**Background**

Machine builders who load and unload small assembly stations need a level linear axis whose carriage bears a rotary module with an upright arm. The arm holds three small tools, one above another. The tools only carry; they need no cable or air. We build such units to order for single customers, about 50 a year, alongside our other linear axes. It is a middle-priced product: accuracy and easy service sell it, but waste shows in the offer.

**Goals**

- Travel of 300 mm between the stops, at 0.5 m/s or more, repeating within ±0.2 mm.
- Peak torque of 19.5 Nm at the travel's drive shaft.
- 3,520 N downward, centred on the carriage, for 5,000 km.
- Endless swivel, a half turn in 1 s, 20 Nm at the output.
- Three tools of 0.5 kg, at least 140 mm from the swivel axis, each adjustable in height and angle. The lowest sits at 320 mm or less above the mounting face, the highest at 490 mm or more.
- Rotary play of at most 0.3 mm at the tools.

**Constraints**

- Without motors: at most 780 mm long, 620 mm above the mounting face and 15 kg. The arm turns within a radius of 210 mm.
- The customer's two servo motors have a 40 mm pilot, four M5 on a 63 mm circle and a 9 x 20 mm shaft. They give 1.3 Nm, 3.8 Nm at peak, at 3,000 rpm.
- Our drive modules need a 47 mm bore with four M6 on a 42 mm square at the axis's ends.
- Tools have a 25 mm square shank and a 5 mm cross pin.
- The customer's frame takes M8 screws from below; switches need M5 at the sides.
- Dry indoor use. Dropped screws must not reach the guide.
- We have CNC mills, lathes, grinding and assembly, and suppliers for sections, castings, sheet metal, plastics, gears and surface treatment.

The designer's answer:

### What the tools ask of the two axes

A half turn in 1 s, speeding up and then slowing down, peaks at 60 rpm and 12.6 rad/s². With 2.4 kg of arm and tools at 163 mm, that takes 2.4 × 0.163² × 12.6 = 0.8 Nm. The required 20 Nm therefore only matters in hard stops. Then 20 / 0.163 = 123 N acts on the tools, on average 0.23 m above the crank, and tilts the arm with 28 Nm.

The travel must pass 19.5 Nm, and the guide 3,520 N.

### Choosing the layout

| Choice | Taken | Weighed against it | Why that loses |
|---|---|---|---|
| Travel drive | Toothed belt | Ball screw, 10 mm lead | 0.5 m/s already needs the motor's full 3,000 rpm, and the opening needs a separate cover strip |
| Swivel drive | Worm gearbox, motor lying flat | Planetary gearbox and motor standing upright, about 180 mm | Lifts the lowest tool to at least 79 + 8 + 180 + 20 + 6 = 293 mm, with little room to adjust it |
| Travel gearbox | The same worm gearbox | A second type | Two sets of parts at 50 a year instead of one at 100 |
| Tool carrier | One tube with clamped holders | A milled column | Fixes heights and angles |

The length follows from the stroke: 300 + 242 for the carriage + 2 × (59 + 5) for end blocks and buffers = 670 mm. The drive gearbox reaches 21 mm further, to 691 mm.

### A belt that also closes the profile

The 60 mm profile has a 21 mm opening. The belt is 25 mm wide and runs under its lips, so it overlaps them by 2 mm each side. The return run has its own chamber below the rail.

Pulleys of 26 teeth at 5 mm pitch move the carriage 130 mm a turn. Less 1 Nm for idling, 19.5 Nm gives 18.5 / 0.0207 = 894 N of belt pull. Each belt end is clamped over eight teeth, 112 N a tooth. A tensioner at each carriage end draws it in by up to 2 mm.

The belt pulls the end blocks onto the profile, so two M5 screws and two dowels hold each. Its two runs pull at heights of 57 and 15 mm, both within the profile's 60 mm end face, so the drive torque does not pry the blocks off.

### Guiding the carriage

One size 15 rail carries two flanged runner blocks 114 mm apart. Each bears 1,760 N, and (11.4 / 1.76)³ × 50 km = 13,600 km. Both blocks lie against one milled edge of the carriage, which lines them up.

### One gearbox, used twice

A three-start worm and a 30-tooth wheel give 10:1. At 3,000 rpm the travel reaches 300 × 0.13 / 60 = 0.65 m/s. At an assumed 85% efficiency, 20 Nm needs 2.4 Nm from the motor. The bellows coupling bears 4.5 Nm. The motor could give more than the axis may take, so the customer limits its torque in the drive.

| Link | Needs | Bears |
|---|---|---|
| Bellows coupling | 2.4 Nm | 4.5 Nm |
| Shrink disc | 20 Nm | 90 Nm |
| Clamping set at the crank | 20 Nm | 60 Nm |
| Claw coupling, travel | 19.5 Nm peak | 32 Nm peak, 16 Nm lasting |

The wheel's flank pressure is estimated at 350 MPa at 20 Nm, of the 520 MPa that its bronze allows. The wheel turns in two taper roller bearings; a double-row angular contact bearing takes the worm's thrust.

Play is set at assembly. The bearing seats lie 0.1 mm off centre in the covers, which can be turned in steps of a sixteenth of a turn. At 0.03 mm on the wheel's 22.5 mm radius, the tools have 0.03 × 163 / 22.5 = 0.22 mm from the teeth; the clearance inside the worm's thrust bearing adds to it. Ground shims under the covers take out the end play.

### Swinging three tools

The crank puts the tube 156 mm from the swivel axis. The tools' pins sit 47 mm beside the tube, so their reach is √(156² + 47²) = 163 mm. With the holders square to the crank, the outermost frame corner turns at 188 mm; with one turned right outward, at 222 mm. A dowel in each holder frame therefore runs in a groove along the tube and meets its sides at 24°, which keeps each holder within 25° of square, at every height. The tools' pins then stay at √(156² + 47² − 2 × 156 × 47 × sin 25°) = 143 mm or more, and the corner within √(202² + 50²) = 208 mm. The tube is 28 mm with a 4 mm wall, of which the groove takes half; 10 N at the top holder bends it by 0.13 mm.

Another dowel sets the tube square in the crank; the tube's plug is pressed in with its dowel hole in line with the groove. The stop dowels reach 1.7 mm into the groove, so a holder's screws may be loosened by only one turn, 0.7 mm, to turn it.

The crank is pocketed to a 6 mm floor, which saves mass but leaves an open section that twists. Each newton metre of tilt moves the top holder by 0.5 mm.

### Made for fifty a year

Casting tools would not pay at this number. Only the profile and carriage are extruded, since our other axes can share their sections.

| Pieces | Material | Process and what it asks |
|---|---|---|
| Profile, carriage | 6063-T6 | Extruded, sawn, milled; constant section |
| End blocks, gear housings, motor flanges, drive adapter, adapter plate, belt tensioners, holder frames and caps | 6061-T6 | Milled; paired bores finished in one set-up |
| Crank | 7075-T6 | Milled from bar |
| Pulleys | 6061-T6 toothed bar | Turned, claws milled; teeth stay as bought |
| Pulley flanges, gear covers, input necks | 6061-T6 | Turned; the covers' eccentric seats milled |
| Hollow shafts, crank shaft | 42CrMo4 | Turned, ground; hollow shafts' keyways milled |
| Drive stub | C45 | Turned, claws milled, shank ground |
| Belt clamps | C45 | Milled, one groove per tooth |
| Tube | 6061-T6 | Drawn tube, faced, bored, groove milled on a rotary axis, polished |
| Tube plug | 11SMnPb30 | Turned, drilled |
| Taper shims | Stainless 430 | Laser cut, ground to fit |
| Nut strip | S235 | Flat bar, drilled, tapped |
| Bore covers | Acetal | Turned, slit to snap in |

Bought: matched worm gear sets, rail and runner blocks, belt, bearings, seals, couplings, shrink discs, clamping set, buffers, plugs and fasteners.

### No cables on the arm

The tools need no supply, so the swivel is free to turn endlessly. Motor cables and their chain are the customer's. Switches go into the profile's side slots.

### Building and servicing it

1. Screw the rail to its nut strip in the profile, and run the carriage on.
2. Build the end blocks and gearboxes, and join the drive gearbox to its block.
3. Thread the belt round both pulleys with the blocks still clear of the profile. Clamp its ends, slide them in under the lips, then fit the blocks.
4. Tension the belt, and grease the runner blocks through two holes in the profile's side.
5. Slide the swivel gearbox into the carriage's slots, then fit crank, tube and holders.

The drive stub runs right through its gearbox. The shrink disc thus lies on the free side, where a socket reaches it.

### Against the brief

| Target | Verdict |
|---|---|
| 300 mm travel | Met, buffer to buffer; switching distance comes out of it |
| 0.5 m/s | Met, 0.65 m/s |
| ±0.2 mm | To be tested; gear play adds 0.03 mm |
| 19.5 Nm at the drive shaft | Not yet shown for the belt: its maker's limits must be set against 894 N plus pretension, and 112 N a clamped tooth. The claw coupling bears 32 Nm as a peak, 16 Nm lasting |
| 3,520 N for 5,000 km | Met when centred, 13,600 km; over the swivel axis, 49 mm off centre, only about 2,100 km |
| Endless swivel, half turn in 1 s | Met, 600 rpm at the motor |
| 20 Nm swivel | To be tested; the shaft joints bear the pure torque, but a hard stop also tilts the arm, its clamping set and the carriage |
| Reach and radius | Met, 163 and 188 mm with the holders square to the crank; turned to their stops, they keep at least 143 mm reach and at most 208 mm radius |
| Tool heights | Met, 287 and 547 mm, clamped anywhere between |
| Play at the tools | To be tested; the teeth give 0.22 mm, or 0.24 mm with a tool turned outward to its stop, and the worm's thrust bearing adds its clearance. That may be at most 0.06 × 22.5 / 181 = 0.007 mm; a normal 3202 can have more, so a closer one must be ordered. One step of the covers changes it by about 0.2 mm, so it must be measured on each gearbox |
| Length and height | Met, 691 and 553 mm; at the end of travel the arm can swing out to 742 mm |
| 15 kg | Estimated at 12.9 kg; to be weighed |
| Motor, module, tool and frame interfaces | Met: 40 mm pilot, four M5 on 63 mm and a 9 mm coupling bore; 47 mm bore, four M6 on a 42 mm square; 28 x 32 mm windows with 5 mm pin holes; slots for M8 below and M5 at the sides |
| Dropped screws | Met, the 25 mm belt covers the 21 mm opening; fine dust is not sealed out |
| Cost | Not costed |

Trade-offs, and what they leave open:

- A 28 Nm tilt would swing the top holder by about 14 mm and load the short clamping set sideways. With the crank along the travel, the same stop rolls the carriage with 123 × 0.37 = 46 Nm, more than the 33 Nm it is estimated to bear lastingly. Our manual therefore has the customer ramp stops in the drive over at least 0.1 s from 60 rpm, which takes 2.4 × 0.163² × 6.3 / 0.1 = 4 Nm and rolls the carriage with 46 × 4 / 20 = 9 Nm; a crash can still reach the full load, so the clamping set's maker must state the tilt it bears before release; under 28 Nm, it needs a longer set. In a 20 Nm stop with the centred 3,520 N as well, each block bears 1.76 + 2.46 × 46 / 33 = 5.2 kN, where 2.46 kN is what it bears for 5,000 km, and lasts (11.4 / 5.2)³ × 50 km = 530 km. A 20 Nm stop from 60 rpm takes 2.4 × 0.163² × 6.3 / 20 = 0.02 s, at most 13 mm of a 300 mm stroke or 217 km in 5,000; one in every stroke thus brings the guide to 217 / 530 + 4,783 / 13,600 = 76% of its life.
- The buffers meet only narrow ears of the carriage, so a full-speed impact must be tested. If the 3,520 N is a carried mass, it brings 359 × 0.65² / 2 = 76 J, far too much for two 8 mm buffers; the buyer has yet to say, and shock absorbers would then be needed.
- Belt take-up is 4 mm in all, less than one tooth, and a belt change means removing the end blocks.
- The drive gearbox hangs 4 mm below the profile, so the axis needs cross beams or blocks, which the buyer must still confirm.
- The worms do not lock; with level travel and an upright swivel axis they need not.

design.py (build123d, millimetres) builds the pieces and their assembly, and ends with product, the parts list, where each made piece names the folder of its shop programs. Its other words: bodies: what moves as one, the first standing still; joins: how the copies of a body hold; joints: a tree, each at 0 in the pose drawn; stops: copies that meet at the end of a range; couples: gears, screws, belts and cables; order: each copy with the way it comes from, and how far; show: about six seconds of the product at work; stands: false if it is held, hung or bolted down; mounted: what a wall, door or bench holds; in_place: wound, tied or threaded where it sits; carries: the load of its use; yearly: how many are made in a year; spec: the ratings, loads, sizes and flows of such a product; tools: tool points with their payload. Part 1 of 3:

FILE: design.py
"""Toothed-belt axis 60 with a worm-geared swivel arm, as shipped: both motor flanges are open."""

import math

from build123d import *


# Threads and fits
PITCH = {3: 0.5, 4: 0.7, 5: 0.8, 6: 1, 8: 1.25, 10: 1}  # M10 is the fine thread of the oil plugs
CORE = {3: 2.5, 4: 3.3, 5: 4.2, 6: 5, 8: 6.8, 10: 9}
CLEAR = {3: 3.4, 4: 4.5, 5: 5.5, 6: 6.6, 8: 9}
SINK = {4: 7.5, 5: 9.5, 6: 11, 8: 14}  # counterbores for ISO 4762 heads
CAP_HEAD = {3: (5.5, 2.5), 4: (7, 3), 5: (8.5, 4), 6: (10, 5), 8: (13, 6)}  # ISO 4762: head, key
HEX_HEAD = {5: (8, 3.5), 6: (10, 4)}  # ISO 4017: flats, height
FLAT_HEAD = {4: (8.96, 2.5), 6: (13.44, 4)}  # ISO 10642: head, key
RUN_OUT = 2.5  # pitches of core hole below a blind thread
SLIP = 0.04  # comes off a spigot
PRESS = 0.07  # added to a turned seat that is pressed in
SNUG = 0.02  # comes off a shaft that slides in by hand, g6
SQUEEZE = 0.04  # by which a shrink disc or clamping set closes as its screws are tightened
BELOW = 0.2  # a countersunk head under a joint face
SEAT = 0.01  # added to a ball bearing's journal, k6, and to a shaft under a shrink disc, j6
TAPER_SEAT = 0.02  # a taper roller bearing's press, m6 and N7
WHEEL_SEAT = 0.035  # added to the seat on which a worm wheel is shrunk, so that it has no play on reversal
EDGE = 0.5  # lead-in and edge chamfer
CENTRE_D = 3.2  # 60 degree centre holes
DOWEL_D, DOWEL_L = 4, 12  # ISO 2338
DOWEL_DEEP = 6.5

# Linear axis
LENGTH = 670
STROKE = 300
BLOCK_L, BLOCK_W, BLOCK_H = 59, 80, 63
BLOCK_EDGE = 1
PULLEY_X, PULLEY_Z = 26, 36  # from the block's outer face and from the base
BLOCK_BORE = 47
FACE_HOLES, FACE_THREAD = 42, 10  # four M6 on a square
END_SCREW_Y, END_SCREW_Z, END_SCREW_L = 24, 7, 65
END_SINK = 5.3
END_DOWEL_Y, END_DOWEL_Z = 26, 24
WINDOW_W, WINDOW_H, WINDOW_DEEP, WINDOW_R = 29, 46.6, 31, 4.2  # the belt's way into the block
CLIP_GROOVE, CLIP_SLOT, CLIP_T = 49.5, 1.85, 1.75  # DIN 472 47 x 1.75
BUFFER_D, BUFFER_L, BUFFER_SEAT, BUFFER_HOLE = 8, 10, 5, 7.5
BUFFER_Y, BUFFER_Z = 20, 53
LID_D, LID_T, LID_SKIRT, LID_WALL = 50, 1.5, 10, 1
LID_FINGERS, LID_SLOT, LID_SLOT_DEEP = 12, 4, 9.5  # the skirt is slit, so that it goes on and off with about 60 N
LID_BEAD, LID_GROOVE, LID_CATCH = 47.7, 48, 7.5  # the cover's bead, its groove and how deep that begins
LID_BACK, LID_LAND = 0.65, 0.25  # the bead's back slopes at 30 degrees
LID_PRY = 0.7  # a gap for a blade under the rim's lowest part

PROFILE = 60
PROFILE_L = LENGTH - 2 * BLOCK_L
OPENING = 21
LIP_Z = 58.3  # underside of the lips
ROOM_W, FLOOR_Z = 49, 28
RELIEF_Y, RELIEF_Z = 26.5, 47  # room for the carriage's reference edge
RAIL_Z, RAIL_BED = 27, 15.4
STRIP_SLOT = (4.8, 12.6, 24.8, 20.2)  # neck, width, top, bottom
RETURN_W, RETURN_Z = 28, (13, 18.6)  # chamber of the belt's return run
VOIDS = ((10.5, 19, 5, 10.5), (16.5, 21.5, 13, 25.5), (8.5, 14.5, 21, 25.5))  # y and z limits
SIDE_SLOT, SIDE_SLOT_Z = (6, 1.8, 8.4, 6.3), 15  # for slot 5 M5 nuts: opening, lip, width, depth
BASE_SLOT = (8.2, 3.5, 15, 11.2)  # for slot 8 M8 nuts
GROOVE_W, GROOVE_DEEP, GROOVE_Z = 7, 1, 44.5
DIE_R = 0.4
SERVICE_X, SERVICE_D = 108, 14
SERVICE_HEAD, SERVICE_TALL, SERVICE_SHANK, SERVICE_GRIP = 17.5, 1.2, 5, 0.1

RAIL_L, RAIL_W, RAIL_H, RAIL_WAIST = 520, 15, 15, 11  # profile rail 15
RAIL_PITCH, RAIL_HOLES, RAIL_SINK = 60, 9, 5.3
STRIP_W, STRIP_T = 12, 4
RUNNER_SPAN = 114  # also that of the service holes
RUNNER_H, RUNNER_GAP, RUNNER_W, RUNNER_BODY, RUNNER_FLANGE = 24, 4.3, 47, 32, 8.9  # flanged block 15
RUNNER_L, RUNNER_STEEL = 61.4, 39.4
RUNNER_HOLES, RUNNER_GRIP = (30, 38), 8
NIPPLE_X, NIPPLE_SHANK = -25, 4
RUNNER_TOP = RAIL_Z + RUNNER_H

CARRIAGE_X = 374  # where its middle stands
CARRIAGE_L, DECK_L, DECK_W = 242, 219, 56
DECK_Z, DECK_TOP = 61, 79
DECK_SLOT, DECK_SLOTS = (6.2, 3, 11, 9.2), 36  # for slot 6 M6 nuts
DECK_LINE_Z, DECK_LINE = 67.5, 0.8
WEB_W = 19
FOOT_Z, FOOT_TOP = 48, 57.6
RUNNER_SEAT, RUNNER_SEAT_R = 64, 10.2
REFERENCE_T = 2  # the edge along the +y side of both seats, which lines the runner blocks up
POCKET_X, POCKET_W, POCKET_Z, POCKET_R = 71, 27, 68, 4.2  # room for a tensioner's tongue
CHEEK_ROOM_X, CHEEK_ROOM_W = 85, 38.4  # and for its cheeks
CAP_T, TAKE_UP = 5, 2  # what is left at each end to tighten the belt
NOTCH_W, NOTCH_H, NOTCH_R = 12.4, 7, 2.2
TENSION_Y, TENSION_Z, TENSION_L = 5, 72, 20
TONGUE_W = WEB_W  # passes the profile's opening
GUIDE_Y, GUIDE_Z, GUIDE_L, GUIDE_SEAT = 6, 63, 20, 8  # the pins that keep a tensioner from tilting
GUIDE_PRESS, GUIDE_HOLE, GUIDE_DEEP = 3.97, 4.2, 11  # their holes in the tongue and in the carriage
BELT_END, CLAMP_TEETH = 75.5, 8  # as many teeth as on a standard 5M clamp plate
BACKING_Z, BACKING_T = 56.3, 1.5  # the tensioner's sole covers the whole belt and runs under the profile's lips
CHANNEL_W, CHEEKS_W, CHEEK_X, CHEEK_Z = 25.4, 37.4, 90, 52.2  # the cheeks beside the belt, on which the clamp seats
CLAMP_Z, CLAMP_SQUEEZE = 50.5, 0.04  # the clamp's underside, and how far it presses the belt's lands
CLAMP_GROOVE, CLAMP_DEEP, CLAMP_FLARE = 3.2, 2.1, 0.4
CLAMP_RELIEF_L, CLAMP_RELIEF = 4, 0.8  # clears the runner block as the belt is taken up
CLAMP_SCREW_XS, CLAMP_SCREW_Y, CLAMP_SCREW_L = (94, 103, 112), 15.7, 6  # M3

BELT_PITCH, BELT_W = 5, 25  # HTD 5M
BELT_BACK, BELT_LAND, BELT_TOOTH = 1.17, 0.57, 1.94  # from the pitch line, and the tooth's height
BELT_TOOTH_R, BELT_ROOT_R = 1.49, 0.43
PULLEY_TEETH = 26
PULLEY_R = PULLEY_TEETH * BELT_PITCH / (2 * math.pi)
PULLEY_D = round(2 * (PULLEY_R - BELT_LAND), 2)
LAND_Z = BACKING_Z - BELT_BACK - BELT_LAND  # in the clamps
CLAMP_TOP = LAND_Z + CLAMP_SQUEEZE
PULLEY_FACE, PULLEY_DEPTH, PULLEY_GROOVE_R, PULLEY_TIP_R = 27, 2.16, 1.6, 0.48  # HTD 5M grooves
PULLEY_SHOULDER, PULLEY_SPAN, PULLEY_BORE = 34, 32, 14
RIM_D, RIM_T = 45, 1.5
PULLEY_BEARING = (30, BLOCK_BORE, 9)  # 61906
PULLEY_END = PULLEY_SPAN / 2 + PULLEY_BEARING[2]
CLAW_D, CLAW_L, CLAW_ANGLE = 29.6, 11.5, 45  # claw coupling size 14
CLAW_BASE, CLAW_GAP, SPIDER_T = 27.5, 13, 10

# Worm gearbox: the wheel turns about z, the worm lies along x with its input toward -x
CASE_L, CASE_H, CASE_FRONT, CASE_BACK = 94, 68, 40, 63
CENTRES = 32
CASE_FOOT_W, CASE_FOOT_DEEP = 18, 16
CASE_STEP_Y = -11.5  # where the worm's side begins
CASE_HOLE, CASE_THREAD = 10, 12  # M6 holes from the edges
SPOT_D, SPOT_DEEP = 5, 5  # locating holes in the feet
CASE_DOWEL_X = 42
RIB_H, FRONT_RECESS = 19, 2
FIN_GAP, FIN_GROOVES, FIN_DEEP = 4, ((14, 6), (21, 9), (27, 12)), 6  # each groove's x and its depth from the front
BACK_PAD, BACK_RECESS = 24, 3
END_POCKET_H, END_POCKET_DEEP, END_POCKET_R = 35, 9, 2.2
OIL_X, OIL_SINK_D, OIL_SINK, OIL_THREAD, OIL_DEEP = 23.5, 15, 4, 10, 26
FILLER_Y = 8  # the port in the blind end: it fills a gearbox that stands on its front, up to the right level
WHEEL_ROOM, WORM_ROOM = 54, 26
COVER_D, COVER_T, COVER_PLAY = 78, 8, 0.5
COVER_PCD, COVER_SCREWS, COVER_SINK = 65, 8, 4.7
COVER_SPIGOT_Z, COVER_LIP_D = 12, 41  # the lip is the 32005's abutment; a drift reaches the cup past it
COVER_RECESS, COVER_SHIM = 9, 0.5  # the shims under the two flanges centre the wheel on the worm and take out the end play
COVER_SEAT = CASE_H / 2 - COVER_RECESS
COVER_Z = COVER_SEAT + COVER_SHIM
COVER_TOP = COVER_Z + COVER_T
ECCENTRIC, COVER_STEPS = 0.1, 16  # both covers turned one hole on change the backlash by 4 arcmin, and by 11 at the most either way
MARK_D, MARK_R = 2, 26.5  # a dimple on the eccentric's side
ORING_CORD, ORING_SLOT, ORING_DEEP = 1.5, 2, 1.15
COVER_ORING, COVER_ORING_Z, NECK_ORING = 51, 21, 40
TAPER_BEARING, TAPER_CUP, TAPER_Z = (25, 47, 15), 11.5, 9  # 32005
OUTPUT_SEAL, INPUT_SEAL, SEAL_ROOM = (25, 47, 7), (15, 26, 7), 7.3  # DIN 3760 A

MODULE, STARTS, WHEEL_TEETH = 1.5, 3, 30  # a matched worm gear set; module and flank angle hold in the worm's axial plane
PRESSURE_ANGLE, BACKLASH = 20, 0.03  # 4.6 arcmin at the wheel
WHEEL_PD = MODULE * WHEEL_TEETH
WHEEL_D, THROAT_D = WHEEL_PD + 3 * MODULE, WHEEL_PD + 2 * MODULE
WHEEL_W, WHEEL_HUB, WHEEL_BORE = 14, 38, 26
WORM_PD = 2 * CENTRES - WHEEL_PD
WORM_D, WORM_ROOT, HOB_D = WORM_PD + 2 * MODULE, WORM_PD - 2.4 * MODULE, WORM_PD + 2.4 * MODULE
LEAD = STARTS * math.pi * MODULE
WORM_L, WORM_WAIST = 26, 14
WORM_COLLAR, WORM_COLLAR_T, WORM_BEVEL, WORM_FILLET = 19, 3, 2.5, 0.5
FIXED_BEARING, FIXED_Z = (15, 35, 15.9), 28  # 3202
LOOSE_BEARING = (10, WORM_ROOM, 8)  # 6000
OUTER_SHIM, INNER_SHIM = (25, 35, 0.5), (15, 21, 1)  # DIN 988, made up at assembly to take out the end play
SHAFT_CLIP = {15: (14.3, 2.2, 3.6), 10: (9.6, 1.8, 3.3)}  # DIN 471: groove, width, lug
SHAFT_CLIP_T, SHAFT_CLIP_SLOT = 1, 1.1
WORM_TAIL, WORM_STEP, WORM_NOSE, WORM_NOSE_D = 39.5, 59, 79, 12
WORM_RAMP = 4  # leads the seal's lip on
END_CAP_T = 6.5
KEY, KEY_L, KEY_DEEP, KEYWAY = 6, 14, 3.5, 2.8  # DIN 6885 A
KEY_Z = -1
SHAFT_D, PILOT_D = 14, 15  # the hollow shaft's bore in its nose
HOLLOW_COLLAR, HOLLOW_NOSE, HOLLOW_TOP = 31, 16, 50
SHRINK_D, SHRINK_Z, SHRINK_RING, SHRINK_GAP = 41, 35, 6, 2.5
SHRINK_PCD, SHRINK_SCREWS, SHRINK_BOLT_L = 30, 5, 14  # M5
SHRINK_H = 2 * SHRINK_RING + SHRINK_GAP
SHRINK_SEAT = 30  # so much of the bore has the close fit that a shrink disc asks for

NECK_D, NECK_L, NECK_BORE = 62, 51, 40
NECK_PCD, NECK_SCREWS, NECK_SCREW_L = 55, 6, 70
NECK_PILOT_D, NECK_PILOT = 46, 2
NECK_RELIEF, NECK_LIP_D, NECK_FLOOR = 29, 20, 10
FIXED_END = FIXED_Z + FIXED_BEARING[2]
NECK_SPIGOT = CASE_L / 2 - FIXED_END - OUTER_SHIM[2]
KEY_HOLE, KEY_HOLE_X = 5, -11  # reaches the coupling's clamp screws
FLANGE_W, FLANGE_T, FLANGE_CORNER, FLANGE_SINK = 66, 16, 5, 5
FLANGE_RELIEF_D, FLANGE_RELIEF = 50, 0.5
MOTOR_PILOT, MOTOR_PCD, MOTOR_SHAFT = 40, 63, 9  # servo motor face 40 / 63 with a 9 x 20 shaft, four M5
FLANGE_Z = CASE_L / 2 + NECK_L
BELLOWS_D, BELLOWS_L, BELLOWS_HUB, BELLOWS_Z, BELLOWS_TURN = 32, 40, 12, 67, 22
BELLOWS_SCREW = 4  # its clamp screws from the ends

# Drive adapter
ADAPTER_W, ADAPTER_H, ADAPTER_CORNER, ADAPTER_L = 80, 89, 20, 36
ADAPTER_FLANGE_T, ADAPTER_RIM, ADAPTER_R = 8, 8, 4
ADAPTER_BLEND, ADAPTER_BEVEL = 5, 1
ADAPTER_SPIGOT, ADAPTER_BORE, ADAPTER_WEB = 3, 36, 12
ADAPTER_SINK = 2  # leaves room for a key between the screws and the profile
ADAPTER_SPIGOT_D = BLOCK_BORE - 0.1
STUB_NECK, STUB_HUB = 22, 8  # the neck's diameter, and the hub's length behind the claws
DRIVE_Y = BLOCK_W / 2 + ADAPTER_L + CASE_H / 2

# Swivel unit
SWIVEL_X = 423
PLATE_T = 8
PLATE_NOSE, PLATE_NOSE_W, PLATE_WAIST, PLATE_SHOULDER = -84, 56, (-69, 34), -58  # x from the swivel axis
PLATE_FRONT, PLATE_TAIL, PLATE_R = 47, 62, 8
PLATE_SCREWS, PLATE_SINK = (-77, 54), 2
SWIVEL_Z = DECK_TOP + PLATE_T + CASE_H / 2
CRANK_Z, CRANK_R = 175, 156
CRANK_W, CRANK_T, CRANK_BOSS = 38, 15, 20
CRANK_TAIL, CRANK_TAIL_R, CRANK_TIP_R = 20, 10, 4
CRANK_POCKET, CRANK_POCKET_W, CRANK_POCKET_R, CRANK_FLOOR = (24, 132), 31, 6.5, 6
LOCK_BORE, LOCK_D, LOCK_SPACER, LOCK_FLANGE = 23, 38, 8.5, 3.5  # keyless clamping set 14 x 23
LOCK_PCD, LOCK_SCREWS = 30, 6
CRANK_SHAFT_UP = 30  # above the crank's underside
CRANK_COLLAR_D = HOLLOW_NOSE  # a socket for the shrink disc's bolts passes it
TUBE_D, TUBE_WALL, TUBE_TOP = 28, 4, 553
TUBE_GROOVE, TUBE_GROOVE_ANGLE, TUBE_GROOVE_Z = 2, 66, 30  # its sides stop each holder's pin at 24 degrees either way; it begins above the plug
STOP_TIP = TUBE_D / 2 - TUBE_GROOVE + 0.3  # from the tube's axis to the end of a stop pin
TUBE_DOWEL_R, TUBE_DOWEL_DEEP = 9, 5  # the dowel that keeps the groove square to the crank
TUBE_SEAT_D, TUBE_SEAT, TUBE_SCREW_SINK = 28.2, 6, 8.5
PLUG_D, PLUG_L, PLUG_FLANGE = 24.5, 25, 2
TUBE_Z = CRANK_Z + CRANK_BOSS - TUBE_SEAT + PLUG_FLANGE
HOLDER_TOPS = (293, 413, TUBE_TOP)
HOLDER_T, HOLDER_D, HOLDER_SPLIT = 12, 50, 1
HOLDER_SCREW_Y, HOLDER_SCREW_X, HOLDER_SCREW_L = 17.5, 14.5, 25
FRAME_BACK, FRAME_TIP, FRAME_W = 23.5, 65, 40
FRAME_WINDOW, FRAME_GAP = (29, 61), 28
FRAME_WAIST_R, FRAME_R = 2.1, 3.2
FRAME_PIN_X, FRAME_PIN_D, FRAME_SCREW_X = 47, 5, 55

SIDES = (-1, 1)
UP = (Align.CENTER, Align.CENTER, Align.MIN)
DOWN = (Align.CENTER, Align.CENTER, Align.MAX)
FACE_PATTERN = [(a * FACE_HOLES / 2, b * FACE_HOLES / 2) for a in SIDES for b in SIDES]
CASE_PATTERN = [(a * (CASE_L / 2 - CASE_HOLE), y) for a in SIDES for y in (CASE_HOLE - CASE_FRONT, CASE_BACK - CASE_HOLE)]
CASE_DOWELS = [(a * CASE_DOWEL_X, CENTRES) for a in SIDES]
MOUNT_PATTERN, MOUNT_DOWELS = [[(x - ECCENTRIC, y) for x, y in holes] for holes in (CASE_PATTERN, CASE_DOWELS)]  # the same from the output's axis
RAIL_XS = [(k - (RAIL_HOLES - 1) / 2) * RAIL_PITCH for k in range(RAIL_HOLES)]
RUNNER_PATTERN = [(a * RUNNER_SPAN / 2 + b * RUNNER_HOLES[0] / 2, c * RUNNER_HOLES[1] / 2) for a in SIDES for b in SIDES for c in SIDES]
SERVICE_XS = (SERVICE_X, SERVICE_X + RUNNER_SPAN)
PLATE_NOSE_HOLES, PLATE_TAIL_HOLES = [[(x, side * DECK_SLOTS / 2) for side in SIDES] for x in PLATE_SCREWS]
PLATE_PATTERN = PLATE_NOSE_HOLES + PLATE_TAIL_HOLES
CAP_X = DECK_L / 2 + TAKE_UP
CLAMP_END = CAP_X + CAP_T
CLAMP_GROOVE_XS = [BELT_END + (k + 0.5) * BELT_PITCH for k in range(CLAMP_TEETH)]
CLAMP_PATTERN = [(x, side * CLAMP_SCREW_Y) for x in CLAMP_SCREW_XS for side in SIDES]
END_THREAD = END_SCREW_L - BLOCK_L + END_SINK + 1.7
TENSION_THREAD = TENSION_L - CAP_T + 2
NECK_THREAD = NECK_SCREW_L - NECK_L - FLANGE_T + FLANGE_SINK + 1.2
COVER_THREAD = 7.4
HOLDER_THREAD = HOLDER_SCREW_L - HOLDER_SCREW_X - HOLDER_SPLIT / 2 + 1.2
KEY_HOLE_ZS = (BELLOWS_Z + BELLOWS_SCREW, BELLOWS_Z + BELLOWS_L - BELLOWS_SCREW)


def circle_of(pcd, count, start=0):
    """Points evenly spaced on a pitch circle."""
    turns = [math.radians(start + 360 * k / count) for k in range(count)]
    return [(pcd / 2 * math.cos(t), pcd / 2 * math.sin(t)) for t in turns]


def contour(corners):
    """The (radius, z) points of a turned section from its corners (diameter, z) or (diameter, z, chamfer)."""
    spots, points = [Vector(c[0] / 2, c[1]) for c in corners], []
    for k, corner in enumerate(corners):
        if len(corner) == 2:
            points.append(spots[k])
        else:
            points += [spots[k] + (spots[j % len(spots)] - spots[k]).normalized() * corner[2] for j in (k - 1, k + 1)]
    return [(p.X, p.Y) for p in points]


def half_section(corners):
    with BuildSketch(Plane.XZ) as section:
        Polygon(*contour(corners), align=None)
    return section.sketch


def ring_section(bore, outside, z0, z1):
    return half_section([(outside, z0), (outside, z1), (bore, z1), (bore, z0)])


def blind(d, depth):
    """Cuts a flat-bottomed hole down from each current location."""
    Cylinder(d / 2, depth, align=DOWN, mode=Mode.SUBTRACT)


def drilled(d, depth):
    """Cuts a hole that ends in a 118 degree point down from each current location."""
    blind(d, depth)
    with Locations((0, 0, -depth)):
        Cone(0, d / 2, 0.3 * d, align=DOWN, mode=Mode.SUBTRACT)


def core_depth(size, depth):
    return round(depth + RUN_OUT * PITCH[size], 1)


def tapped(size, depth):
    """Cuts a blind thread with its core hole down from each current location."""
    blind(size, depth)
    blind(CORE[size], core_depth(size, depth))


def mouth(d, size=EDGE):
    """Cuts the lead-in chamfer of a bore at each current location."""
    Cone(d / 2, d / 2 + size, size, align=DOWN, mode=Mode.SUBTRACT)


def countersunk(size, depth, below=0):
    """Cuts a clearance hole for an ISO 10642 screw down from each current location."""
    blind(CLEAR[size], depth)
    mouth(CLEAR[size], (FLAT_HEAD[size][0] - CLEAR[size]) / 2 + below)


def t_slot(opening, lip, width, depth):
    """A T-slot whose mouth lies on the x axis and which runs toward -y."""
    bevel = 0.18 * width
    with BuildSketch() as slot:
        Polygon((0, 0), (0, -depth), (width / 2 - bevel, -depth), (width / 2, bevel - depth), (width / 2, -lip), (opening / 2, -lip), (opening / 2, 0), align=None)
        mirror(about=Plane.YZ)
    return slot.sketch


def span(x0, x1, y0, y1, mode=Mode.ADD):
    """A rectangle between limits in the current sketch."""
    Polygon((x0, y0), (x1, y0), (x1, y1), (x0, y1), align=None, mode=mode)


# ---------------------------------------------------------------- linear axis


def profile_section():
    neck, width, top, bottom = STRIP_SLOT
    with BuildSketch() as section:
        span(0, PROFILE / 2, 0, PROFILE)
        chamfer(section.vertices().group_by(Axis.X)[-1], 1)
        for limits in ((0, OPENING / 2, LIP_Z, PROFILE), (0, ROOM_W / 2, FLOOR_Z, LIP_Z), (0, RAIL_BED / 2, RAIL_Z, FLOOR_Z), (0, neck / 2, top, RAIL_Z),
                       (0, width / 2, bottom, top), (0, RETURN_W / 2, *RETURN_Z), *VOIDS):
            span(*limits, mode=Mode.SUBTRACT)
        with Locations((PROFILE / 2, GROOVE_Z)):
            Rectangle(2 * GROOVE_DEEP, GROOVE_W, mode=Mode.SUBTRACT)
        with Locations((PROFILE / 2, SIDE_SLOT_Z)):
            add(t_slot(*SIDE_SLOT), rotation=-90, mode=Mode.SUBTRACT)
        mirror(about=Plane.YZ)
        span(0, RELIEF_Y, RELIEF_Z, LIP_Z, mode=Mode.SUBTRACT)
        add(t_slot(*BASE_SLOT), rotation=180, mode=Mode.SUBTRACT)
        fillet(section.vertices().filter_by(lambda v: abs(v.Y - RAIL_Z) > 0.1), DIE_R)
    return section.sketch


def make_profile():
    with BuildPart() as profile:
        extrude(Plane.YZ * profile_section(), amount=PROFILE_L / 2, both=True)
        with Locations(Plane.XZ.offset(PROFILE / 2)):
            with Locations(*[(x - LENGTH / 2, GROOVE_Z) for x in SERVICE_XS]):
                blind(SERVICE_D, (PROFILE - ROOM_W) / 2)
        for end in SIDES:
            with Locations(Plane((end * PROFILE_L / 2, 0, 0), (0, end, 0), (end, 0, 0))):
                with Locations(*[(side * END_SCREW_Y, END_SCREW_Z) for side in SIDES]):
                    tapped(5, END_THREAD)
                with Locations(*[(side * END_DOWEL_Y, END_DOWEL_Z) for side in SIDES]):
                    drilled(DOWEL_D, DOWEL_DEEP)
    return profile.part


def make_nut_strip():
    with BuildPart() as strip:
        Box(RAIL_L, STRIP_W, STRIP_T, align=DOWN)
        with Locations(*[(x, 0) for x in RAIL_XS]):
            blind(4, STRIP_T)
    return strip.part


def carriage_section():
    with BuildSketch() as section:
        span(0, DECK_W / 2, DECK_Z, DECK_TOP)
        chamfer(section.vertices().group_by(Axis.X)[-1], 1)
        span(0, WEB_W / 2, FOOT_TOP, DECK_Z)
        span(0, RUNNER_W / 2, FOOT_Z, FOOT_TOP)
        with Locations((DECK_SLOTS / 2, DECK_TOP)):
            add(t_slot(*DECK_SLOT), mode=Mode.SUBTRACT)
        with Locations((DECK_W / 2, DECK_LINE_Z)):
            RegularPolygon(DECK_LINE, 4, mode=Mode.SUBTRACT)
        mirror(about=Plane.YZ)
        span(0, RUNNER_W / 2 + REFERENCE_T, FOOT_Z, FOOT_TOP)
        fillet(section.vertices(), DIE_R)
    return section.sketch


def carriage_pockets(start, width):
    with BuildSketch() as pockets:
        with Locations(*[(end * CARRIAGE_L / 2, 0) for end in SIDES]):
            RectangleRounded(CARRIAGE_L - 2 * start, width, POCKET_R)
    return pockets.sketch


def runner_seats():  # open toward -y; on +y both end at the reference edge
    with BuildSketch() as seats:
        with Locations(*[(end * RUNNER_SPAN / 2, RUNNER_W / 2) for end in SIDES]):
            RectangleRounded(RUNNER_SEAT, RUNNER_W + RUNNER_SEAT_R + 1, RUNNER_SEAT_R, align=(Align.CENTER, Align.MAX))
    return seats.sketch


def make_carriage():
    with BuildPart() as carriage:
        extrude(Plane.YZ * carriage_section(), amount=CARRIAGE_L / 2, both=True)
        with Locations(*[(end * CARRIAGE_L / 2, 0, FOOT_TOP) for end in SIDES]):  # the foot runs on past the deck to meet the buffers
            Box(CARRIAGE_L - DECK_L, DECK_W, DECK_TOP, align=UP, mode=Mode.SUBTRACT)
        extrude(carriage_pockets(POCKET_X, POCKET_W), amount=POCKET_Z, mode=Mode.SUBTRACT)
        extrude(carriage_pockets(CHEEK_ROOM_X, CHEEK_ROOM_W), amount=FOOT_TOP, mode=Mode.SUBTRACT)
        extrude(runner_seats(), amount=RUNNER_TOP, mode=Mode.SUBTRACT)
        with Locations(*[(x, y, FOOT_TOP) for x, y in RUNNER_PATTERN]):
            blind(4, FOOT_TOP - RUNNER_TOP)
        for end in SIDES:
            with Locations(Plane((end * DECK_L / 2, 0, 0), (0, end, 0), (end, 0, 0))):
                with Locations(*[(side * TENSION_Y, TENSION_Z) for side in SIDES]):
                    tapped(4, TENSION_THREAD)
                with Locations(*[(side * GUIDE_Y, GUIDE_Z, POCKET_X - DECK_L / 2) for side in SIDES]):
                    drilled(GUIDE_HOLE, GUIDE_DEEP)
    return carriage.part


def cap_face():
    """A tensioner's cap, seen along the travel; its notches let slot nuts pass."""
    opening, lip, _, depth = DECK_SLOT
    with BuildSketch() as face:
        span(-DECK_W / 2, DECK_W / 2, DECK_Z, DECK_TOP)
        fillet(face.vertices(), 1.5)
        with Locations(*[(side * DECK_SLOTS / 2, DECK_TOP) for side in SIDES]):
            Rectangle(opening, 2 * lip, mode=Mode.SUBTRACT)
            with Locations((0, NOTCH_H / 2 - depth)):
                RectangleRounded(NOTCH_W, NOTCH_H, NOTCH_R, mode=Mode.SUBTRACT)
    return face.sketch


def clamp_outline():  # of the clamp and of the tensioner's sole
    with BuildSketch() as outline:
        span(BELT_END, CLAMP_END, -BELT_W / 2, BELT_W / 2)
        span(CHEEK_X, CLAMP_END, -CHEEKS_W / 2, CHEEKS_W / 2)
        fillet(outline.vertices().filter_by(lambda v: abs(v.X - CHEEK_X) < 0.01 and abs(v.Y) < CHANNEL_W / 2), POCKET_R)
    return outline.sketch


def make_belt_tensioner():
    """Its x counts from the carriage's middle."""
    sole_top = BACKING_Z + BACKING_T
    with BuildPart() as cap:
        extrude(Plane.YZ.offset(CAP_X) * cap_face(), amount=CAP_T)
        with BuildSketch(Plane.YZ.offset(BELT_END)):  # the tongue
            span(-TONGUE_W / 2, TONGUE_W / 2, sole_top, POCKET_Z)
        extrude(amount=CLAMP_END - BELT_END)
        extrude(Plane.XY.offset(CHEEK_Z) * clamp_outline(), amount=sole_top - CHEEK_Z)
        with Locations((BELT_END, 0, BACKING_Z)):  # the belt's channel
            Box(CLAMP_END - BELT_END, CHANNEL_W, BACKING_Z - CHEEK_Z, align=(Align.MIN, Align.CENTER, Align.MAX), mode=Mode.SUBTRACT)
        with Locations(Plane.YZ.offset(CLAMP_END)):
            with Locations(*[(side * TENSION_Y, TENSION_Z) for side in SIDES]):
                countersunk(4, CAP_T)
        with Locations(*[(x, y, sole_top) for x, y in CLAMP_PATTERN]):
            blind(3, sole_top - CHEEK_Z)
        with Locations(*[Location((BELT_END, side * GUIDE_Y, GUIDE_Z), (0, -90, 0)) for side in SIDES]):
            blind(GUIDE_PRESS, GUIDE_SEAT)
    return cap.part


def clamp_groove():
    half = CLAMP_GROOVE / 2
    with BuildSketch() as groove:
        Polygon((0, 0), (0, -CLAMP_DEEP), (half, -CLAMP_DEEP), (half, -CLAMP_FLARE), (half + CLAMP_FLARE, 0), align=None)
        fillet(groove.vertices().group_by(Axis.Y)[0].sort_by(Axis.X)[-1], half - 0.1)
        mirror(about=Plane.YZ)
    return groove.sketch


def make_belt_clamp():  # it grips the whole width of the belt
    with BuildPart() as clamp:
        extrude(Plane.XY.offset(CLAMP_Z) * clamp_outline(), amount=CHEEK_Z - CLAMP_Z)
        with Locations((BELT_END, 0, CLAMP_Z)):
            Box(CLAMP_END - BELT_END, BELT_W, CLAMP_TOP - CLAMP_Z, align=(Align.MIN, Align.CENTER, Align.MIN))
            Box(CLAMP_RELIEF_L, BELT_W, CLAMP_RELIEF, align=(Align.MIN, Align.CENTER, Align.MIN), mode=Mode.SUBTRACT)
        with BuildSketch(Plane.XZ):
            with Locations(*[(x, CLAMP_TOP) for x in CLAMP_GROOVE_XS]):
                add(clamp_groove())
        extrude(amount=BELT_W / 2, both=True, mode=Mode.SUBTRACT)
        with Locations(*[(x, y, CHEEK_Z) for x, y in CLAMP_PATTERN]):
            blind(CLEAR[3], CHEEK_Z - CLAMP_Z)
    return clamp.part


def block_outline():
    with BuildSketch() as outline:
        span(0, BLOCK_L, 0, BLOCK_H)
        chamfer(outline.vertices(), BLOCK_EDGE)
    return outline.sketch


def block_window():
    with BuildSketch() as window:
        with Locations((0, PULLEY_Z)):
            RectangleRounded(WINDOW_W, WINDOW_H, WINDOW_R)
    return window.sketch


def make_end_block():
    with BuildPart() as block:
        extrude(Plane.XZ * block_outline(), amount=BLOCK_W / 2, both=True)
        sides = block.faces().sort_by(Axis.Y)
        chamfer(sides[0].edges() + sides[-1].edges(), EDGE)
        for side in SIDES:  # flange faces: bore 47, four M6 on a 42 square
            with Locations(Plane((PULLEY_X, side * BLOCK_W / 2, PULLEY_Z), (1, 0, 0), (0, side, 0))):
                blind(BLOCK_BORE, BLOCK_W / 2)
                mouth(BLOCK_BORE)
                with Locations((0, 0, PULLEY_END + CLIP_SLOT - BLOCK_W / 2)):
                    blind(CLIP_GROOVE, CLIP_SLOT)
                with Locations((0, 0, -LID_CATCH)):
                    blind(LID_GROOVE, CLIP_SLOT)
                with Locations(*FACE_PATTERN):
                    tapped(6, FACE_THREAD)
        extrude(Plane.YZ.offset(BLOCK_L) * block_window(), amount=-WINDOW_DEEP, mode=Mode.SUBTRACT)
        with Locations(Plane.YZ.offset(BLOCK_L)):
            with Locations(*[(side * END_DOWEL_Y, END_DOWEL_Z) for side in SIDES]):
                blind(DOWEL_D, DOWEL_DEEP)
            with Locations(*[(side * BUFFER_Y, BUFFER_Z) for side in SIDES]):
                blind(BUFFER_HOLE, BUFFER_SEAT)
        with Locations(Plane((0, 0, 0), (0, -1, 0), (-1, 0, 0))):
            with Locations(*[(side * END_SCREW_Y, END_SCREW_Z) for side in SIDES]):
                blind(CLEAR[5], BLOCK_L)
                blind(SINK[5], END_SINK)
    return block.part


def bore_cover_corners():
    skirt, inside = BLOCK_BORE - SLIP, BLOCK_BORE - 2 * LID_WALL
    crest = -LID_CATCH - LID_BACK
    return [(skirt - 0.5, -LID_SKIRT), (LID_BEAD, crest - LID_LAND), (LID_BEAD, crest), (skirt, -LID_CATCH), (skirt, 0), (LID_D, 0), (LID_D, LID_T, EDGE),
            (0, LID_T), (0, -0.5), (inside, -0.5), (inside, -LID_SKIRT)]


def make_bore_cover():
    with BuildPart() as cover:
        revolve(half_section(bore_cover_corners()), axis=Axis.Z)
        with Locations((0, 0, -LID_SKIRT)):
            with PolarLocations(BLOCK_BORE / 2, LID_FINGERS):
                Box(4 * LID_WALL, LID_SLOT, LID_SLOT_DEEP, align=UP, mode=Mode.SUBTRACT)
        with Locations((BLOCK_BORE / 2, 0, -LID_SKIRT)):
            Box(LID_D - BLOCK_BORE, LID_D, LID_SKIRT + LID_PRY, align=(Align.MIN, Align.CENTER, Align.MIN), mode=Mode.SUBTRACT)
    return cover.part


def claw_gaps():
    """What is milled away between the two claws of a coupling half."""
    with BuildSketch() as gaps:
        with PolarLocations(0, 2, start_angle=CLAW_ANGLE / 2):
            Polygon((0, 0), *[tuple(Vector(CLAW_D, 0).rotate(Axis.Z, a))[:2] for a in (0, 90 - CLAW_ANGLE / 2, 180 - CLAW_ANGLE)], align=None)
    return gaps.sketch


def pulley_corners():
    journal, shoulder, face, half = PULLEY_BEARING[0] + SEAT, PULLEY_SHOULDER + PRESS, PULLEY_FACE / 2, PULLEY_SPAN / 2
    top = CLAW_BASE + CLAW_L
    return [(journal, -PULLEY_END, EDGE), (journal, -half), (shoulder, -half, 0.3), (shoulder, -face), (PULLEY_D, -face), (PULLEY_D, face), (shoulder, face), (shoulder, half, 0.3),
            (journal, half), (journal, PULLEY_END + 0.5), (CLAW_D, PULLEY_END + 1.5), (CLAW_D, top, EDGE), (PULLEY_BORE, top), (PULLEY_BORE, -PULLEY_END)]


def pulley_section():
    """Toothed bar HTD 5M, a groove on +x: a round bottom that runs into the radii of the tips."""
    tip, step = PULLEY_D / 2, 360 / PULLEY_TEETH
    bottom, corner, apart = tip - PULLEY_DEPTH + PULLEY_GROOVE_R, tip - PULLEY_TIP_R, PULLEY_GROOVE_R + PULLEY_TIP_R
    turn = math.degrees(math.acos((bottom**2 + corner**2 - apart**2) / (2 * bottom * corner)))
    flank = Vector(bottom, 0) + (Vector(corner, 0).rotate(Axis.Z, turn) - Vector(bottom, 0)) * PULLEY_GROOVE_R / apart
    land = Vector(tip, 0).rotate(Axis.Z, turn)
    with BuildLine() as tooth:
        RadiusArc((land.X, -land.Y), (flank.X, -flank.Y), -PULLEY_TIP_R)
        ThreePointArc((flank.X, -flank.Y), (tip - PULLEY_DEPTH, 0), flank)
        RadiusArc(flank, land, -PULLEY_TIP_R)
        CenterArc((0, 0), tip, turn, step - 2 * turn)
    with BuildSketch() as section:
        make_face([edge.rotate(Axis.Z, k * step) for k in range(PULLEY_TEETH) for edge in tooth.edges()])
    return section.sketch


def make_pulley():
    with BuildPart() as pulley:
        revolve(half_section([(PULLEY_SHOULDER, z) if d == PULLEY_D else (d, z, *edge) for d, z, *edge in pulley_corners()]), axis=Axis.Z)
        extrude(pulley_section(), amount=PULLEY_FACE / 2, both=True)
        Cylinder(PULLEY_BORE / 2, PULLEY_FACE, mode=Mode.SUBTRACT)
        extrude(Plane.XY.offset(CLAW_BASE) * claw_gaps(), amount=CLAW_L, mode=Mode.SUBTRACT)
    return pulley.part


def pulley_flange_corners():
    return [(RIM_D, 0, 0.3), (RIM_D, RIM_T, 0.3), (PULLEY_SHOULDER, RIM_T), (PULLEY_SHOULDER, 0)]


def make_pulley_flange():
    with BuildPart() as flange:
        revolve(half_section(pulley_flange_corners()), axis=Axis.Z)
    return flange.part


# ---------------------------------------------------------------- worm gearbox


def case_recess():
    """What is milled from each side face for the cover: all but the worm's side and the two feet."""
    with BuildSketch() as recess:
        span(-CASE_L / 2, CASE_L / 2, CASE_FOOT_DEEP - CASE_FRONT, CASE_STEP_Y)
        span(CASE_FOOT_W - CASE_L / 2, CASE_L / 2 - CASE_FOOT_W, -CASE_FRONT, CASE_STEP_Y)
        Circle(COVER_D / 2 + COVER_PLAY)
    return recess.sketch


def case_end_pocket():
    near, far = CASE_FOOT_DEEP - CASE_FRONT, CASE_STEP_Y
    with BuildSketch() as pocket:
        with Locations(((near + far) / 2, 0)):
            RectangleRounded(far - near, END_POCKET_H, END_POCKET_R)
    return pocket.sketch


OIL_SEATS = [*[Location((side * OIL_X, -CASE_FRONT, 0), (90, 0, 0)) for side in SIDES], Location((CASE_L / 2, FILLER_Y, 0), (0, 90, 0))]


def make_gear_housing():
    between, middle = CASE_L - 2 * CASE_FOOT_W, (CASE_BACK - CASE_FRONT) / 2
    corner = (CASE_L - 2 * CASE_HOLE, CASE_H - 2 * CASE_HOLE)
    with BuildPart() as case:
        with Locations((0, middle)):
            Box(CASE_L, CASE_FRONT + CASE_BACK, CASE_H)
        for side in SIDES:  # the two side faces are alike
            extrude(Plane.XY.offset(side * COVER_SEAT) * case_recess(), amount=side * COVER_RECESS, mode=Mode.SUBTRACT)
            with BuildSketch(Plane.XY.offset(side * CASE_H / 2)):  # cooling fins over the worm
                with Locations(*[(way * x, CASE_BACK / 2) for x, _ in FIN_GROOVES for way in SIDES]):
                    Rectangle(FIN_GAP, CASE_BACK)
            extrude(amount=-side * FIN_DEEP, mode=Mode.SUBTRACT)
            with Locations(Location((0, 0, side * CASE_H / 2), (0, 90 - side * 90, 0))):
                with Locations(*CASE_PATTERN):
                    tapped(6, CASE_THREAD)
                with Locations(*CASE_DOWELS):
                    blind(DOWEL_D, DOWEL_DEEP)
                with Locations((0, 0, -COVER_RECESS)):
                    blind(WHEEL_ROOM, COVER_SEAT)
                    mouth(WHEEL_ROOM, 1)
                    with PolarLocations(COVER_PCD / 2, COVER_STEPS):
                        tapped(4, COVER_THREAD)
        front = Plane.XZ.offset(CASE_FRONT)
        with BuildSketch(front):  # leaves the rib flush with the feet
            with Locations(*[(0, side * (RIB_H + CASE_H) / 2) for side in SIDES]):
                RectangleRounded(between, CASE_H, FIN_GAP / 2)
        extrude(amount=-FRONT_RECESS, mode=Mode.SUBTRACT)
        for x, deep in FIN_GROOVES:
            with BuildSketch(front):
                with Locations(*[(way * x, side * (RIB_H + CASE_H) / 2) for way in SIDES for side in SIDES]):
                    SlotOverall(CASE_H, FIN_GAP, rotation=90)
            extrude(amount=-deep, mode=Mode.SUBTRACT)
        with Locations(front):
            with GridLocations(*corner, 2, 2):
                blind(SPOT_D, SPOT_DEEP)
        with Locations(*OIL_SEATS):  # for screw plugs DIN 908 M10 x 1
            blind(OIL_SINK_D, OIL_SINK)
            blind(10, OIL_SINK + OIL_THREAD)
            blind(CORE[10], OIL_DEEP)
        with Locations(*[(way * (between + BACK_PAD) / 4, CASE_BACK) for way in SIDES]):
            Box((between - BACK_PAD) / 2, 2 * BACK_RECESS, CASE_H, mode=Mode.SUBTRACT)
        for end in SIDES:
            extrude(Plane.YZ.offset(end * CASE_L / 2) * case_end_pocket(), amount=-end * END_POCKET_DEEP, mode=Mode.SUBTRACT)
            with Locations(*[Location((end * CASE_L / 2, CASE_HOLE - CASE_FRONT, side * corner[1] / 2), (0, end * 90, 0)) for side in SIDES]):
                blind(SPOT_D, SPOT_DEEP)
            with Locations(Location((end * CASE_L / 2, CENTRES, 0), (0, end * 90, 0))):
                blind(WORM_ROOM, CASE_L / 2)
                mouth(WORM_ROOM)
        with Locations(Location((-CASE_L / 2, CENTRES, 0), (0, -90, 0))):  # the input end
            blind(FIXED_BEARING[1], CASE_L / 2 - FIXED_Z)
            mouth(FIXED_BEARING[1])
            with PolarLocations(NECK_PCD / 2, NECK_SCREWS, start_angle=90):
                tapped(4, NECK_THREAD)
    return case.part


def gear_cover_corners():
    """The outside, about the spigot's axis."""
    spigot = WHEEL_ROOM - SLIP
    return [(spigot, COVER_SPIGOT_Z, EDGE), (spigot, COVER_Z), (COVER_D, COVER_Z), (COVER_D, COVER_TOP, EDGE), (0, COVER_TOP), (0, COVER_SPIGOT_Z)]


def gear_cover_bore():
    """The seats of seal and cup, about the output's axis, as the section of a ring."""
    seat, cup, floor = TAPER_BEARING[1] - TAPER_SEAT, TAPER_Z + TAPER_BEARING[2], COVER_TOP - SEAL_ROOM
    return [(COVER_D, COVER_SPIGOT_Z), (COVER_D, COVER_TOP), (OUTPUT_SEAL[1], COVER_TOP, EDGE), (OUTPUT_SEAL[1], floor), (COVER_LIP_D, floor), (COVER_LIP_D, cup), (seat, cup),
            (seat, COVER_SPIGOT_Z, EDGE)]


def make_gear_cover():
    with BuildPart() as bore:
        revolve(half_section([(0, COVER_SPIGOT_Z), (0, COVER_TOP), *[(2 * r, z) for r, z in contour(gear_cover_bore())[2:]]]), axis=Axis.Z)
    with BuildPart() as cover:
        revolve(half_section(gear_cover_corners()), axis=Axis.Z)
        with Locations((ECCENTRIC, 0, 0)):
            add(bore.part, mode=Mode.SUBTRACT)
        revolve(ring_section(WHEEL_ROOM - 2 * ORING_DEEP, WHEEL_ROOM, COVER_ORING_Z - ORING_SLOT / 2, COVER_ORING_Z + ORING_SLOT / 2), axis=Axis.Z, mode=Mode.SUBTRACT)
        with Locations((0, 0, COVER_TOP)):
            with PolarLocations(COVER_PCD / 2, COVER_SCREWS):
                blind(CLEAR[4], COVER_T)
                blind(SINK[4], COVER_SINK)
            with Locations((MARK_R, 0)):
                Cone(0, MARK_D / 2, MARK_D / 2, align=DOWN, mode=Mode.SUBTRACT)
    return cover.part


SHIM_D, SHIM_BORE = COVER_D - 0.4, WHEEL_ROOM + 0.4
SHIM_BLANK = 1  # thicker than the widest bearing asks for


def make_taper_shim():  # ground from its blank to the gap measured at assembly; drawn for bearings of nominal width
    with BuildPart() as shim:
        with BuildSketch():
            Circle(SHIM_D / 2)
            Circle(SHIM_BORE / 2, mode=Mode.SUBTRACT)
            with PolarLocations(COVER_PCD / 2, COVER_SCREWS):
                Circle(CLEAR[4] / 2, mode=Mode.SUBTRACT)
        extrude(amount=COVER_SHIM)
    return shim.part


def hollow_shaft_corners():
    journal, seat, step = TAPER_BEARING[0] + TAPER_SEAT, WHEEL_BORE + WHEEL_SEAT, HOLLOW_TOP - SHRINK_SEAT
    return [(journal - 1.5, -COVER_TOP), (journal, 1.5 - COVER_TOP), (journal, -TAPER_Z), (seat, 1.5 - TAPER_Z), (seat, WHEEL_W / 2), (HOLLOW_COLLAR, WHEEL_W / 2), (HOLLOW_COLLAR, TAPER_Z),
            (journal, TAPER_Z), (journal, SHRINK_Z - 2), (journal - 2, SHRINK_Z), (HOLLOW_NOSE, SHRINK_Z), (HOLLOW_NOSE, HOLLOW_TOP), (SHAFT_D, HOLLOW_TOP, EDGE), (SHAFT_D, step),
            (PILOT_D, step), (PILOT_D, -COVER_TOP, EDGE)]


def make_hollow_shaft():
    with BuildPart() as shaft:
        revolve(half_section(hollow_shaft_corners()), axis=Axis.Z)
        with BuildSketch(Plane.YZ.offset(WHEEL_BORE / 2 - KEY_DEEP)):
            with Locations((0, KEY_Z)):
                SlotOverall(KEY_L, KEY, rotation=90)
        extrude(amount=KEY_DEEP, mode=Mode.SUBTRACT)
    return shaft.part


def input_neck_corners():
    spigot, pilot, seal = FIXED_BEARING[1] - SLIP, NECK_PILOT_D - SLIP, INPUT_SEAL[1]
    top = NECK_L + NECK_PILOT - 0.2
    return [(spigot, -NECK_SPIGOT, EDGE), (spigot, 0), (NECK_D, 0, EDGE), (NECK_D, NECK_L, 0.3), (pilot, NECK_L), (pilot, top, EDGE), (NECK_BORE, top), (NECK_BORE, NECK_FLOOR),
            (NECK_LIP_D, NECK_FLOOR), (NECK_LIP_D, SEAL_ROOM + 1), (seal, SEAL_ROOM + 1), (seal, 0, EDGE), (NECK_RELIEF, 0), (NECK_RELIEF, -NECK_SPIGOT)]


def make_input_neck():
    with BuildPart() as neck:
        revolve(half_section(input_neck_corners()), axis=Axis.Z)
        revolve(ring_section(NECK_ORING, NECK_ORING + 2 * ORING_SLOT, 0, ORING_DEEP), axis=Axis.Z, mode=Mode.SUBTRACT)
        with Locations((0, 0, NECK_L)):
            with PolarLocations(NECK_PCD / 2, NECK_SCREWS, start_angle=90):
                blind(CLEAR[4], NECK_L)
        with Locations(Location((KEY_HOLE_X, NECK_D / 2, KEY_HOLE_ZS[0] - CASE_L / 2), (-90, 0, 0))):
            blind(KEY_HOLE, NECK_D / 2)
    return neck.part


def flange_outline():
    with BuildSketch() as outline:
        Rectangle(FLANGE_W, FLANGE_W)
        chamfer(outline.vertices(), FLANGE_CORNER)
    return outline.sketch


def make_motor_flange():
    with BuildPart() as flange:
        extrude(flange_outline(), amount=FLANGE_T)
        with Locations(Location((0, 0, 0), (180, 0, 0))):
            blind(NECK_PILOT_D, NECK_PILOT)
        with Locations((0, 0, FLANGE_T)):
            blind(MOTOR_PILOT, FLANGE_T)
            blind(FLANGE_RELIEF_D, FLANGE_RELIEF)
            with PolarLocations(MOTOR_PCD / 2, 4, start_angle=45):
                blind(5, FLANGE_T)
            with PolarLocations(NECK_PCD / 2, NECK_SCREWS, start_angle=90):
                blind(CLEAR[4], FLANGE_T)
                blind(SINK[4], FLANGE_SINK)
        with Locations(Location((KEY_HOLE_X, FLANGE_W / 2, KEY_HOLE_ZS[1] - FLANGE_Z), (-90, 0, 0))):
            blind(KEY_HOLE, FLANGE_W / 2)
    return flange.part


# ---------------------------------------------------------------- drive adapter

ADAPTER_MID = (CASE_BACK - CASE_FRONT) / 2
ADAPTER_FLANGE = (CASE_L - 2 * CASE_HOLE + 2 * ADAPTER_RIM + 2, CASE_FRONT + CASE_BACK - 2 * CASE_HOLE + 2 * ADAPTER_RIM - 2)


def adapter_body():
    with BuildSketch() as body:
        with Locations((0, ADAPTER_MID)):
            Rectangle(ADAPTER_W, ADAPTER_H)
        chamfer(body.vertices(), ADAPTER_CORNER)
        fillet(body.vertices(), ADAPTER_BLEND)
    return body.sketch


def adapter_flange():
    with BuildSketch() as flange:
        with Locations((0, ADAPTER_MID)):
            RectangleRounded(*ADAPTER_FLANGE, ADAPTER_R)
    return flange.sketch


def make_drive_adapter():
    """z = 0 lies on the gearbox, and the spigot points to the end block."""
    with BuildPart() as adapter:
        extrude(adapter_flange(), amount=ADAPTER_FLANGE_T)
        extrude(adapter_body(), amount=ADAPTER_L)
        chamfer(adapter.edges().group_by(Axis.Z)[-1], ADAPTER_BEVEL)
        Cylinder(ADAPTER_SPIGOT_D / 2, ADAPTER_L + ADAPTER_SPIGOT, align=UP)
        chamfer(adapter.edges().group_by(Axis.Z)[-1], EDGE)
        with Locations(Location((0, 0, 0), (0, 180, 0))):
            blind(ADAPTER_BORE, ADAPTER_L + ADAPTER_SPIGOT)
            with Locations(*FACE_PATTERN):
                blind(CLEAR[6], ADAPTER_L)
                blind(SINK[6], ADAPTER_L - ADAPTER_WEB)
        with Locations((0, 0, ADAPTER_FLANGE_T)):
            with Locations(*MOUNT_PATTERN):
                blind(CLEAR[6], ADAPTER_FLANGE_T)
                blind(SINK[6], ADAPTER_SINK)
            with Locations(*MOUNT_DOWELS):
                blind(DOWEL_D, ADAPTER_FLANGE_T)
    return adapter.part


STUB_BASE = DRIVE_Y - COVER_TOP - CLAW_BASE - CLAW_GAP
STUB_SHANK = COVER_TOP + HOLLOW_TOP

def drive_stub_corners():
    """It runs right through the hollow shaft, whose shrink disc lies on the gearbox's free side."""
    seat, pilot, step, top = SHAFT_D + SEAT, PILOT_D - SNUG, SHRINK_SEAT + 1 - STUB_SHANK, STUB_BASE + CLAW_L
    return [(seat, -STUB_SHANK, 1), (seat, step), (pilot, step + 2), (pilot, 0), (STUB_NECK, 0), (STUB_NECK, STUB_BASE - STUB_HUB), (CLAW_D, STUB_BASE - STUB_HUB, EDGE),
            (CLAW_D, top, EDGE), (PULLEY_BORE, top), (PULLEY_BORE, STUB_BASE), (0, STUB_BASE), (0, -STUB_SHANK)]


def make_drive_stub():
    with BuildPart() as stub:
        revolve(half_section(drive_stub_corners()), axis=Axis.Z)
        extrude(Plane.XY.offset(STUB_BASE) * claw_gaps(), amount=CLAW_L, mode=Mode.SUBTRACT)
    return stub.part


# ---------------------------------------------------------------- swivel arm


def plate_outline():
    lobe, (waist_x, waist_y), end = PLATE_NOSE_W / 2, PLATE_WAIST, CASE_L / 2 + 2
    back = CASE_BACK + 2
    with BuildSketch() as outline:
        Polygon((PLATE_NOSE, -lobe), (waist_x, -waist_y), (PLATE_SHOULDER, -PLATE_FRONT), (end, -PLATE_FRONT), (end, -waist_y), (PLATE_TAIL, -lobe + 4),
                (PLATE_TAIL, lobe - 4), (end, waist_y), (end, back), (-end, back), (waist_x, waist_y), (PLATE_NOSE, lobe), align=None)
        fillet(outline.vertices(), PLATE_R)
    return outline.sketch


def make_adapter_plate():
    with BuildPart() as plate:
        extrude(plate_outline(), amount=PLATE_T)
        with Locations((0, 0, PLATE_T)):
            with Locations(*PLATE_PATTERN):
                blind(CLEAR[6], PLATE_T)
            with Locations(*PLATE_TAIL_HOLES):
                blind(SINK[6], PLATE_SINK)
            with Locations(*MOUNT_DOWELS):
                blind(DOWEL_D, PLATE_T)
        with Locations(*[Location((x, y, 0), (180, 0, 0)) for x, y in MOUNT_PATTERN]):
            countersunk(6, PLATE_T, BELOW)
    return plate.part


CRANK_COLLAR = CRANK_Z - SWIVEL_Z - HOLLOW_TOP
CRANK_SHAFT_DOWN = CRANK_COLLAR + SHRINK_SEAT + 1


def crank_shaft_corners():
    shank, seat = SHAFT_D - SNUG, SHAFT_D + SEAT
    return [(seat, -CRANK_SHAFT_DOWN, 1), (seat, -CRANK_COLLAR), (CRANK_COLLAR_D, -CRANK_COLLAR), (CRANK_COLLAR_D, 0), (shank, 0), (shank, CRANK_SHAFT_UP, 1), (0, CRANK_SHAFT_UP),
            (0, -CRANK_SHAFT_DOWN)]


def make_crank_shaft():
    with BuildPart() as shaft:
        revolve(half_section(crank_shaft_corners()), axis=Axis.Z)
    return shaft.part


def crank_outline():
    with BuildSketch() as outline:
        span(-CRANK_TAIL, CRANK_R + CRANK_W / 2, -CRANK_W / 2, CRANK_W / 2)
        fillet(outline.vertices().group_by(Axis.X)[0], CRANK_TAIL_R)
        fillet(outline.vertices().group_by(Axis.X)[-1], CRANK_TIP_R)
    return outline.sketch


def crank_boss():
    with BuildSketch() as boss:
        with Locations((CRANK_R, 0)):
            RectangleRounded(CRANK_W, CRANK_W, CRANK_TIP_R)
    return boss.sketch


def crank_pocket():
    with BuildSketch() as pocket:
        span(*CRANK_POCKET, -CRANK_POCKET_W / 2, CRANK_POCKET_W / 2)
        fillet(pocket.vertices(), CRANK_POCKET_R)
    return pocket.sketch


def make_crank():
    with BuildPart() as crank:
        extrude(crank_outline(), amount=CRANK_T)
        extrude(crank_boss(), amount=CRANK_BOSS)
        extrude(Plane.XY.offset(CRANK_FLOOR) * crank_pocket(), amount=CRANK_T, mode=Mode.SUBTRACT)
        with Locations((0, 0, CRANK_T)):
            blind(LOCK_BORE, CRANK_T)
            mouth(LOCK_BORE)
        with Locations((CRANK_R, 0, CRANK_BOSS)):
            blind(TUBE_SEAT_D, TUBE_SEAT)
            mouth(TUBE_SEAT_D)
            blind(CLEAR[8], CRANK_BOSS)
        with Locations(Location((CRANK_R, 0, 0), (180, 0, 0))):
            blind(SINK[8], TUBE_SCREW_SINK)
        with Locations((CRANK_R, -TUBE_DOWEL_R, CRANK_BOSS - TUBE_SEAT)):
            blind(DOWEL_D, TUBE_DOWEL_DEEP)
    return crank.part


def tube_plug_corners():
    flange, shank = TUBE_SEAT_D - 0.1, PLUG_D + PRESS
    return [(flange, -PLUG_FLANGE, EDGE), (flange, 0), (shank, 0), (shank, PLUG_L, 1), (8, PLUG_L), (8, -PLUG_FLANGE)]


def make_tube_plug():
    with BuildPart() as plug:
        revolve(half_section(tube_plug_corners()), axis=Axis.Z)
        with Locations(Location((TUBE_DOWEL_R, 0, -PLUG_FLANGE), (180, 0, 0))):
            blind(DOWEL_D, DOWEL_L - TUBE_DOWEL_DEEP + 0.5)
    return plug.part


def tube_corners():
    length, bore = TUBE_TOP - TUBE_Z, TUBE_D - 2 * TUBE_WALL
    return [(TUBE_D, 0, 0.3), (TUBE_D, length, 0.3), (bore, length), (bore, PLUG_L + 3), (PLUG_D, PLUG_L + 1), (PLUG_D, 0, EDGE)]


def tube_groove():
    """The holders' stop pins run in it."""
    edge = TUBE_D * math.tan(math.radians(TUBE_GROOVE_ANGLE / 2))
    with BuildSketch() as groove:
        Circle(TUBE_D / 2 + 1)
        Circle(TUBE_D / 2 - TUBE_GROOVE, mode=Mode.SUBTRACT)
        Polygon((0, 0), (TUBE_D, -edge), (TUBE_D, edge), align=None, mode=Mode.INTERSECT)
    return groove.sketch


def make_tube():
    with BuildPart() as tube:
        revolve(half_section(tube_corners()), axis=Axis.Z)
        extrude(Plane.XY.offset(TUBE_GROOVE_Z) * tube_groove(), amount=TUBE_TOP, mode=Mode.SUBTRACT)
    return tube.part


def holder_cap_outline():
    with BuildSketch() as outline:
        Circle(HOLDER_D / 2)
        Circle(TUBE_D / 2, mode=Mode.SUBTRACT)
        span(-HOLDER_SPLIT / 2, HOLDER_D, -HOLDER_D, HOLDER_D, mode=Mode.SUBTRACT)
    return outline.sketch


def holder_frame_outline():
    with BuildSketch() as outline:
        add(holder_cap_outline(), rotation=180)
        span(FRAME_BACK, FRAME_TIP, -FRAME_W / 2, FRAME_W / 2)
        fillet(outline.vertices().filter_by(lambda v: abs(v.X - FRAME_BACK) < 0.01 and abs(v.Y) < FRAME_W / 2), FRAME_WAIST_R)
    return outline.sketch
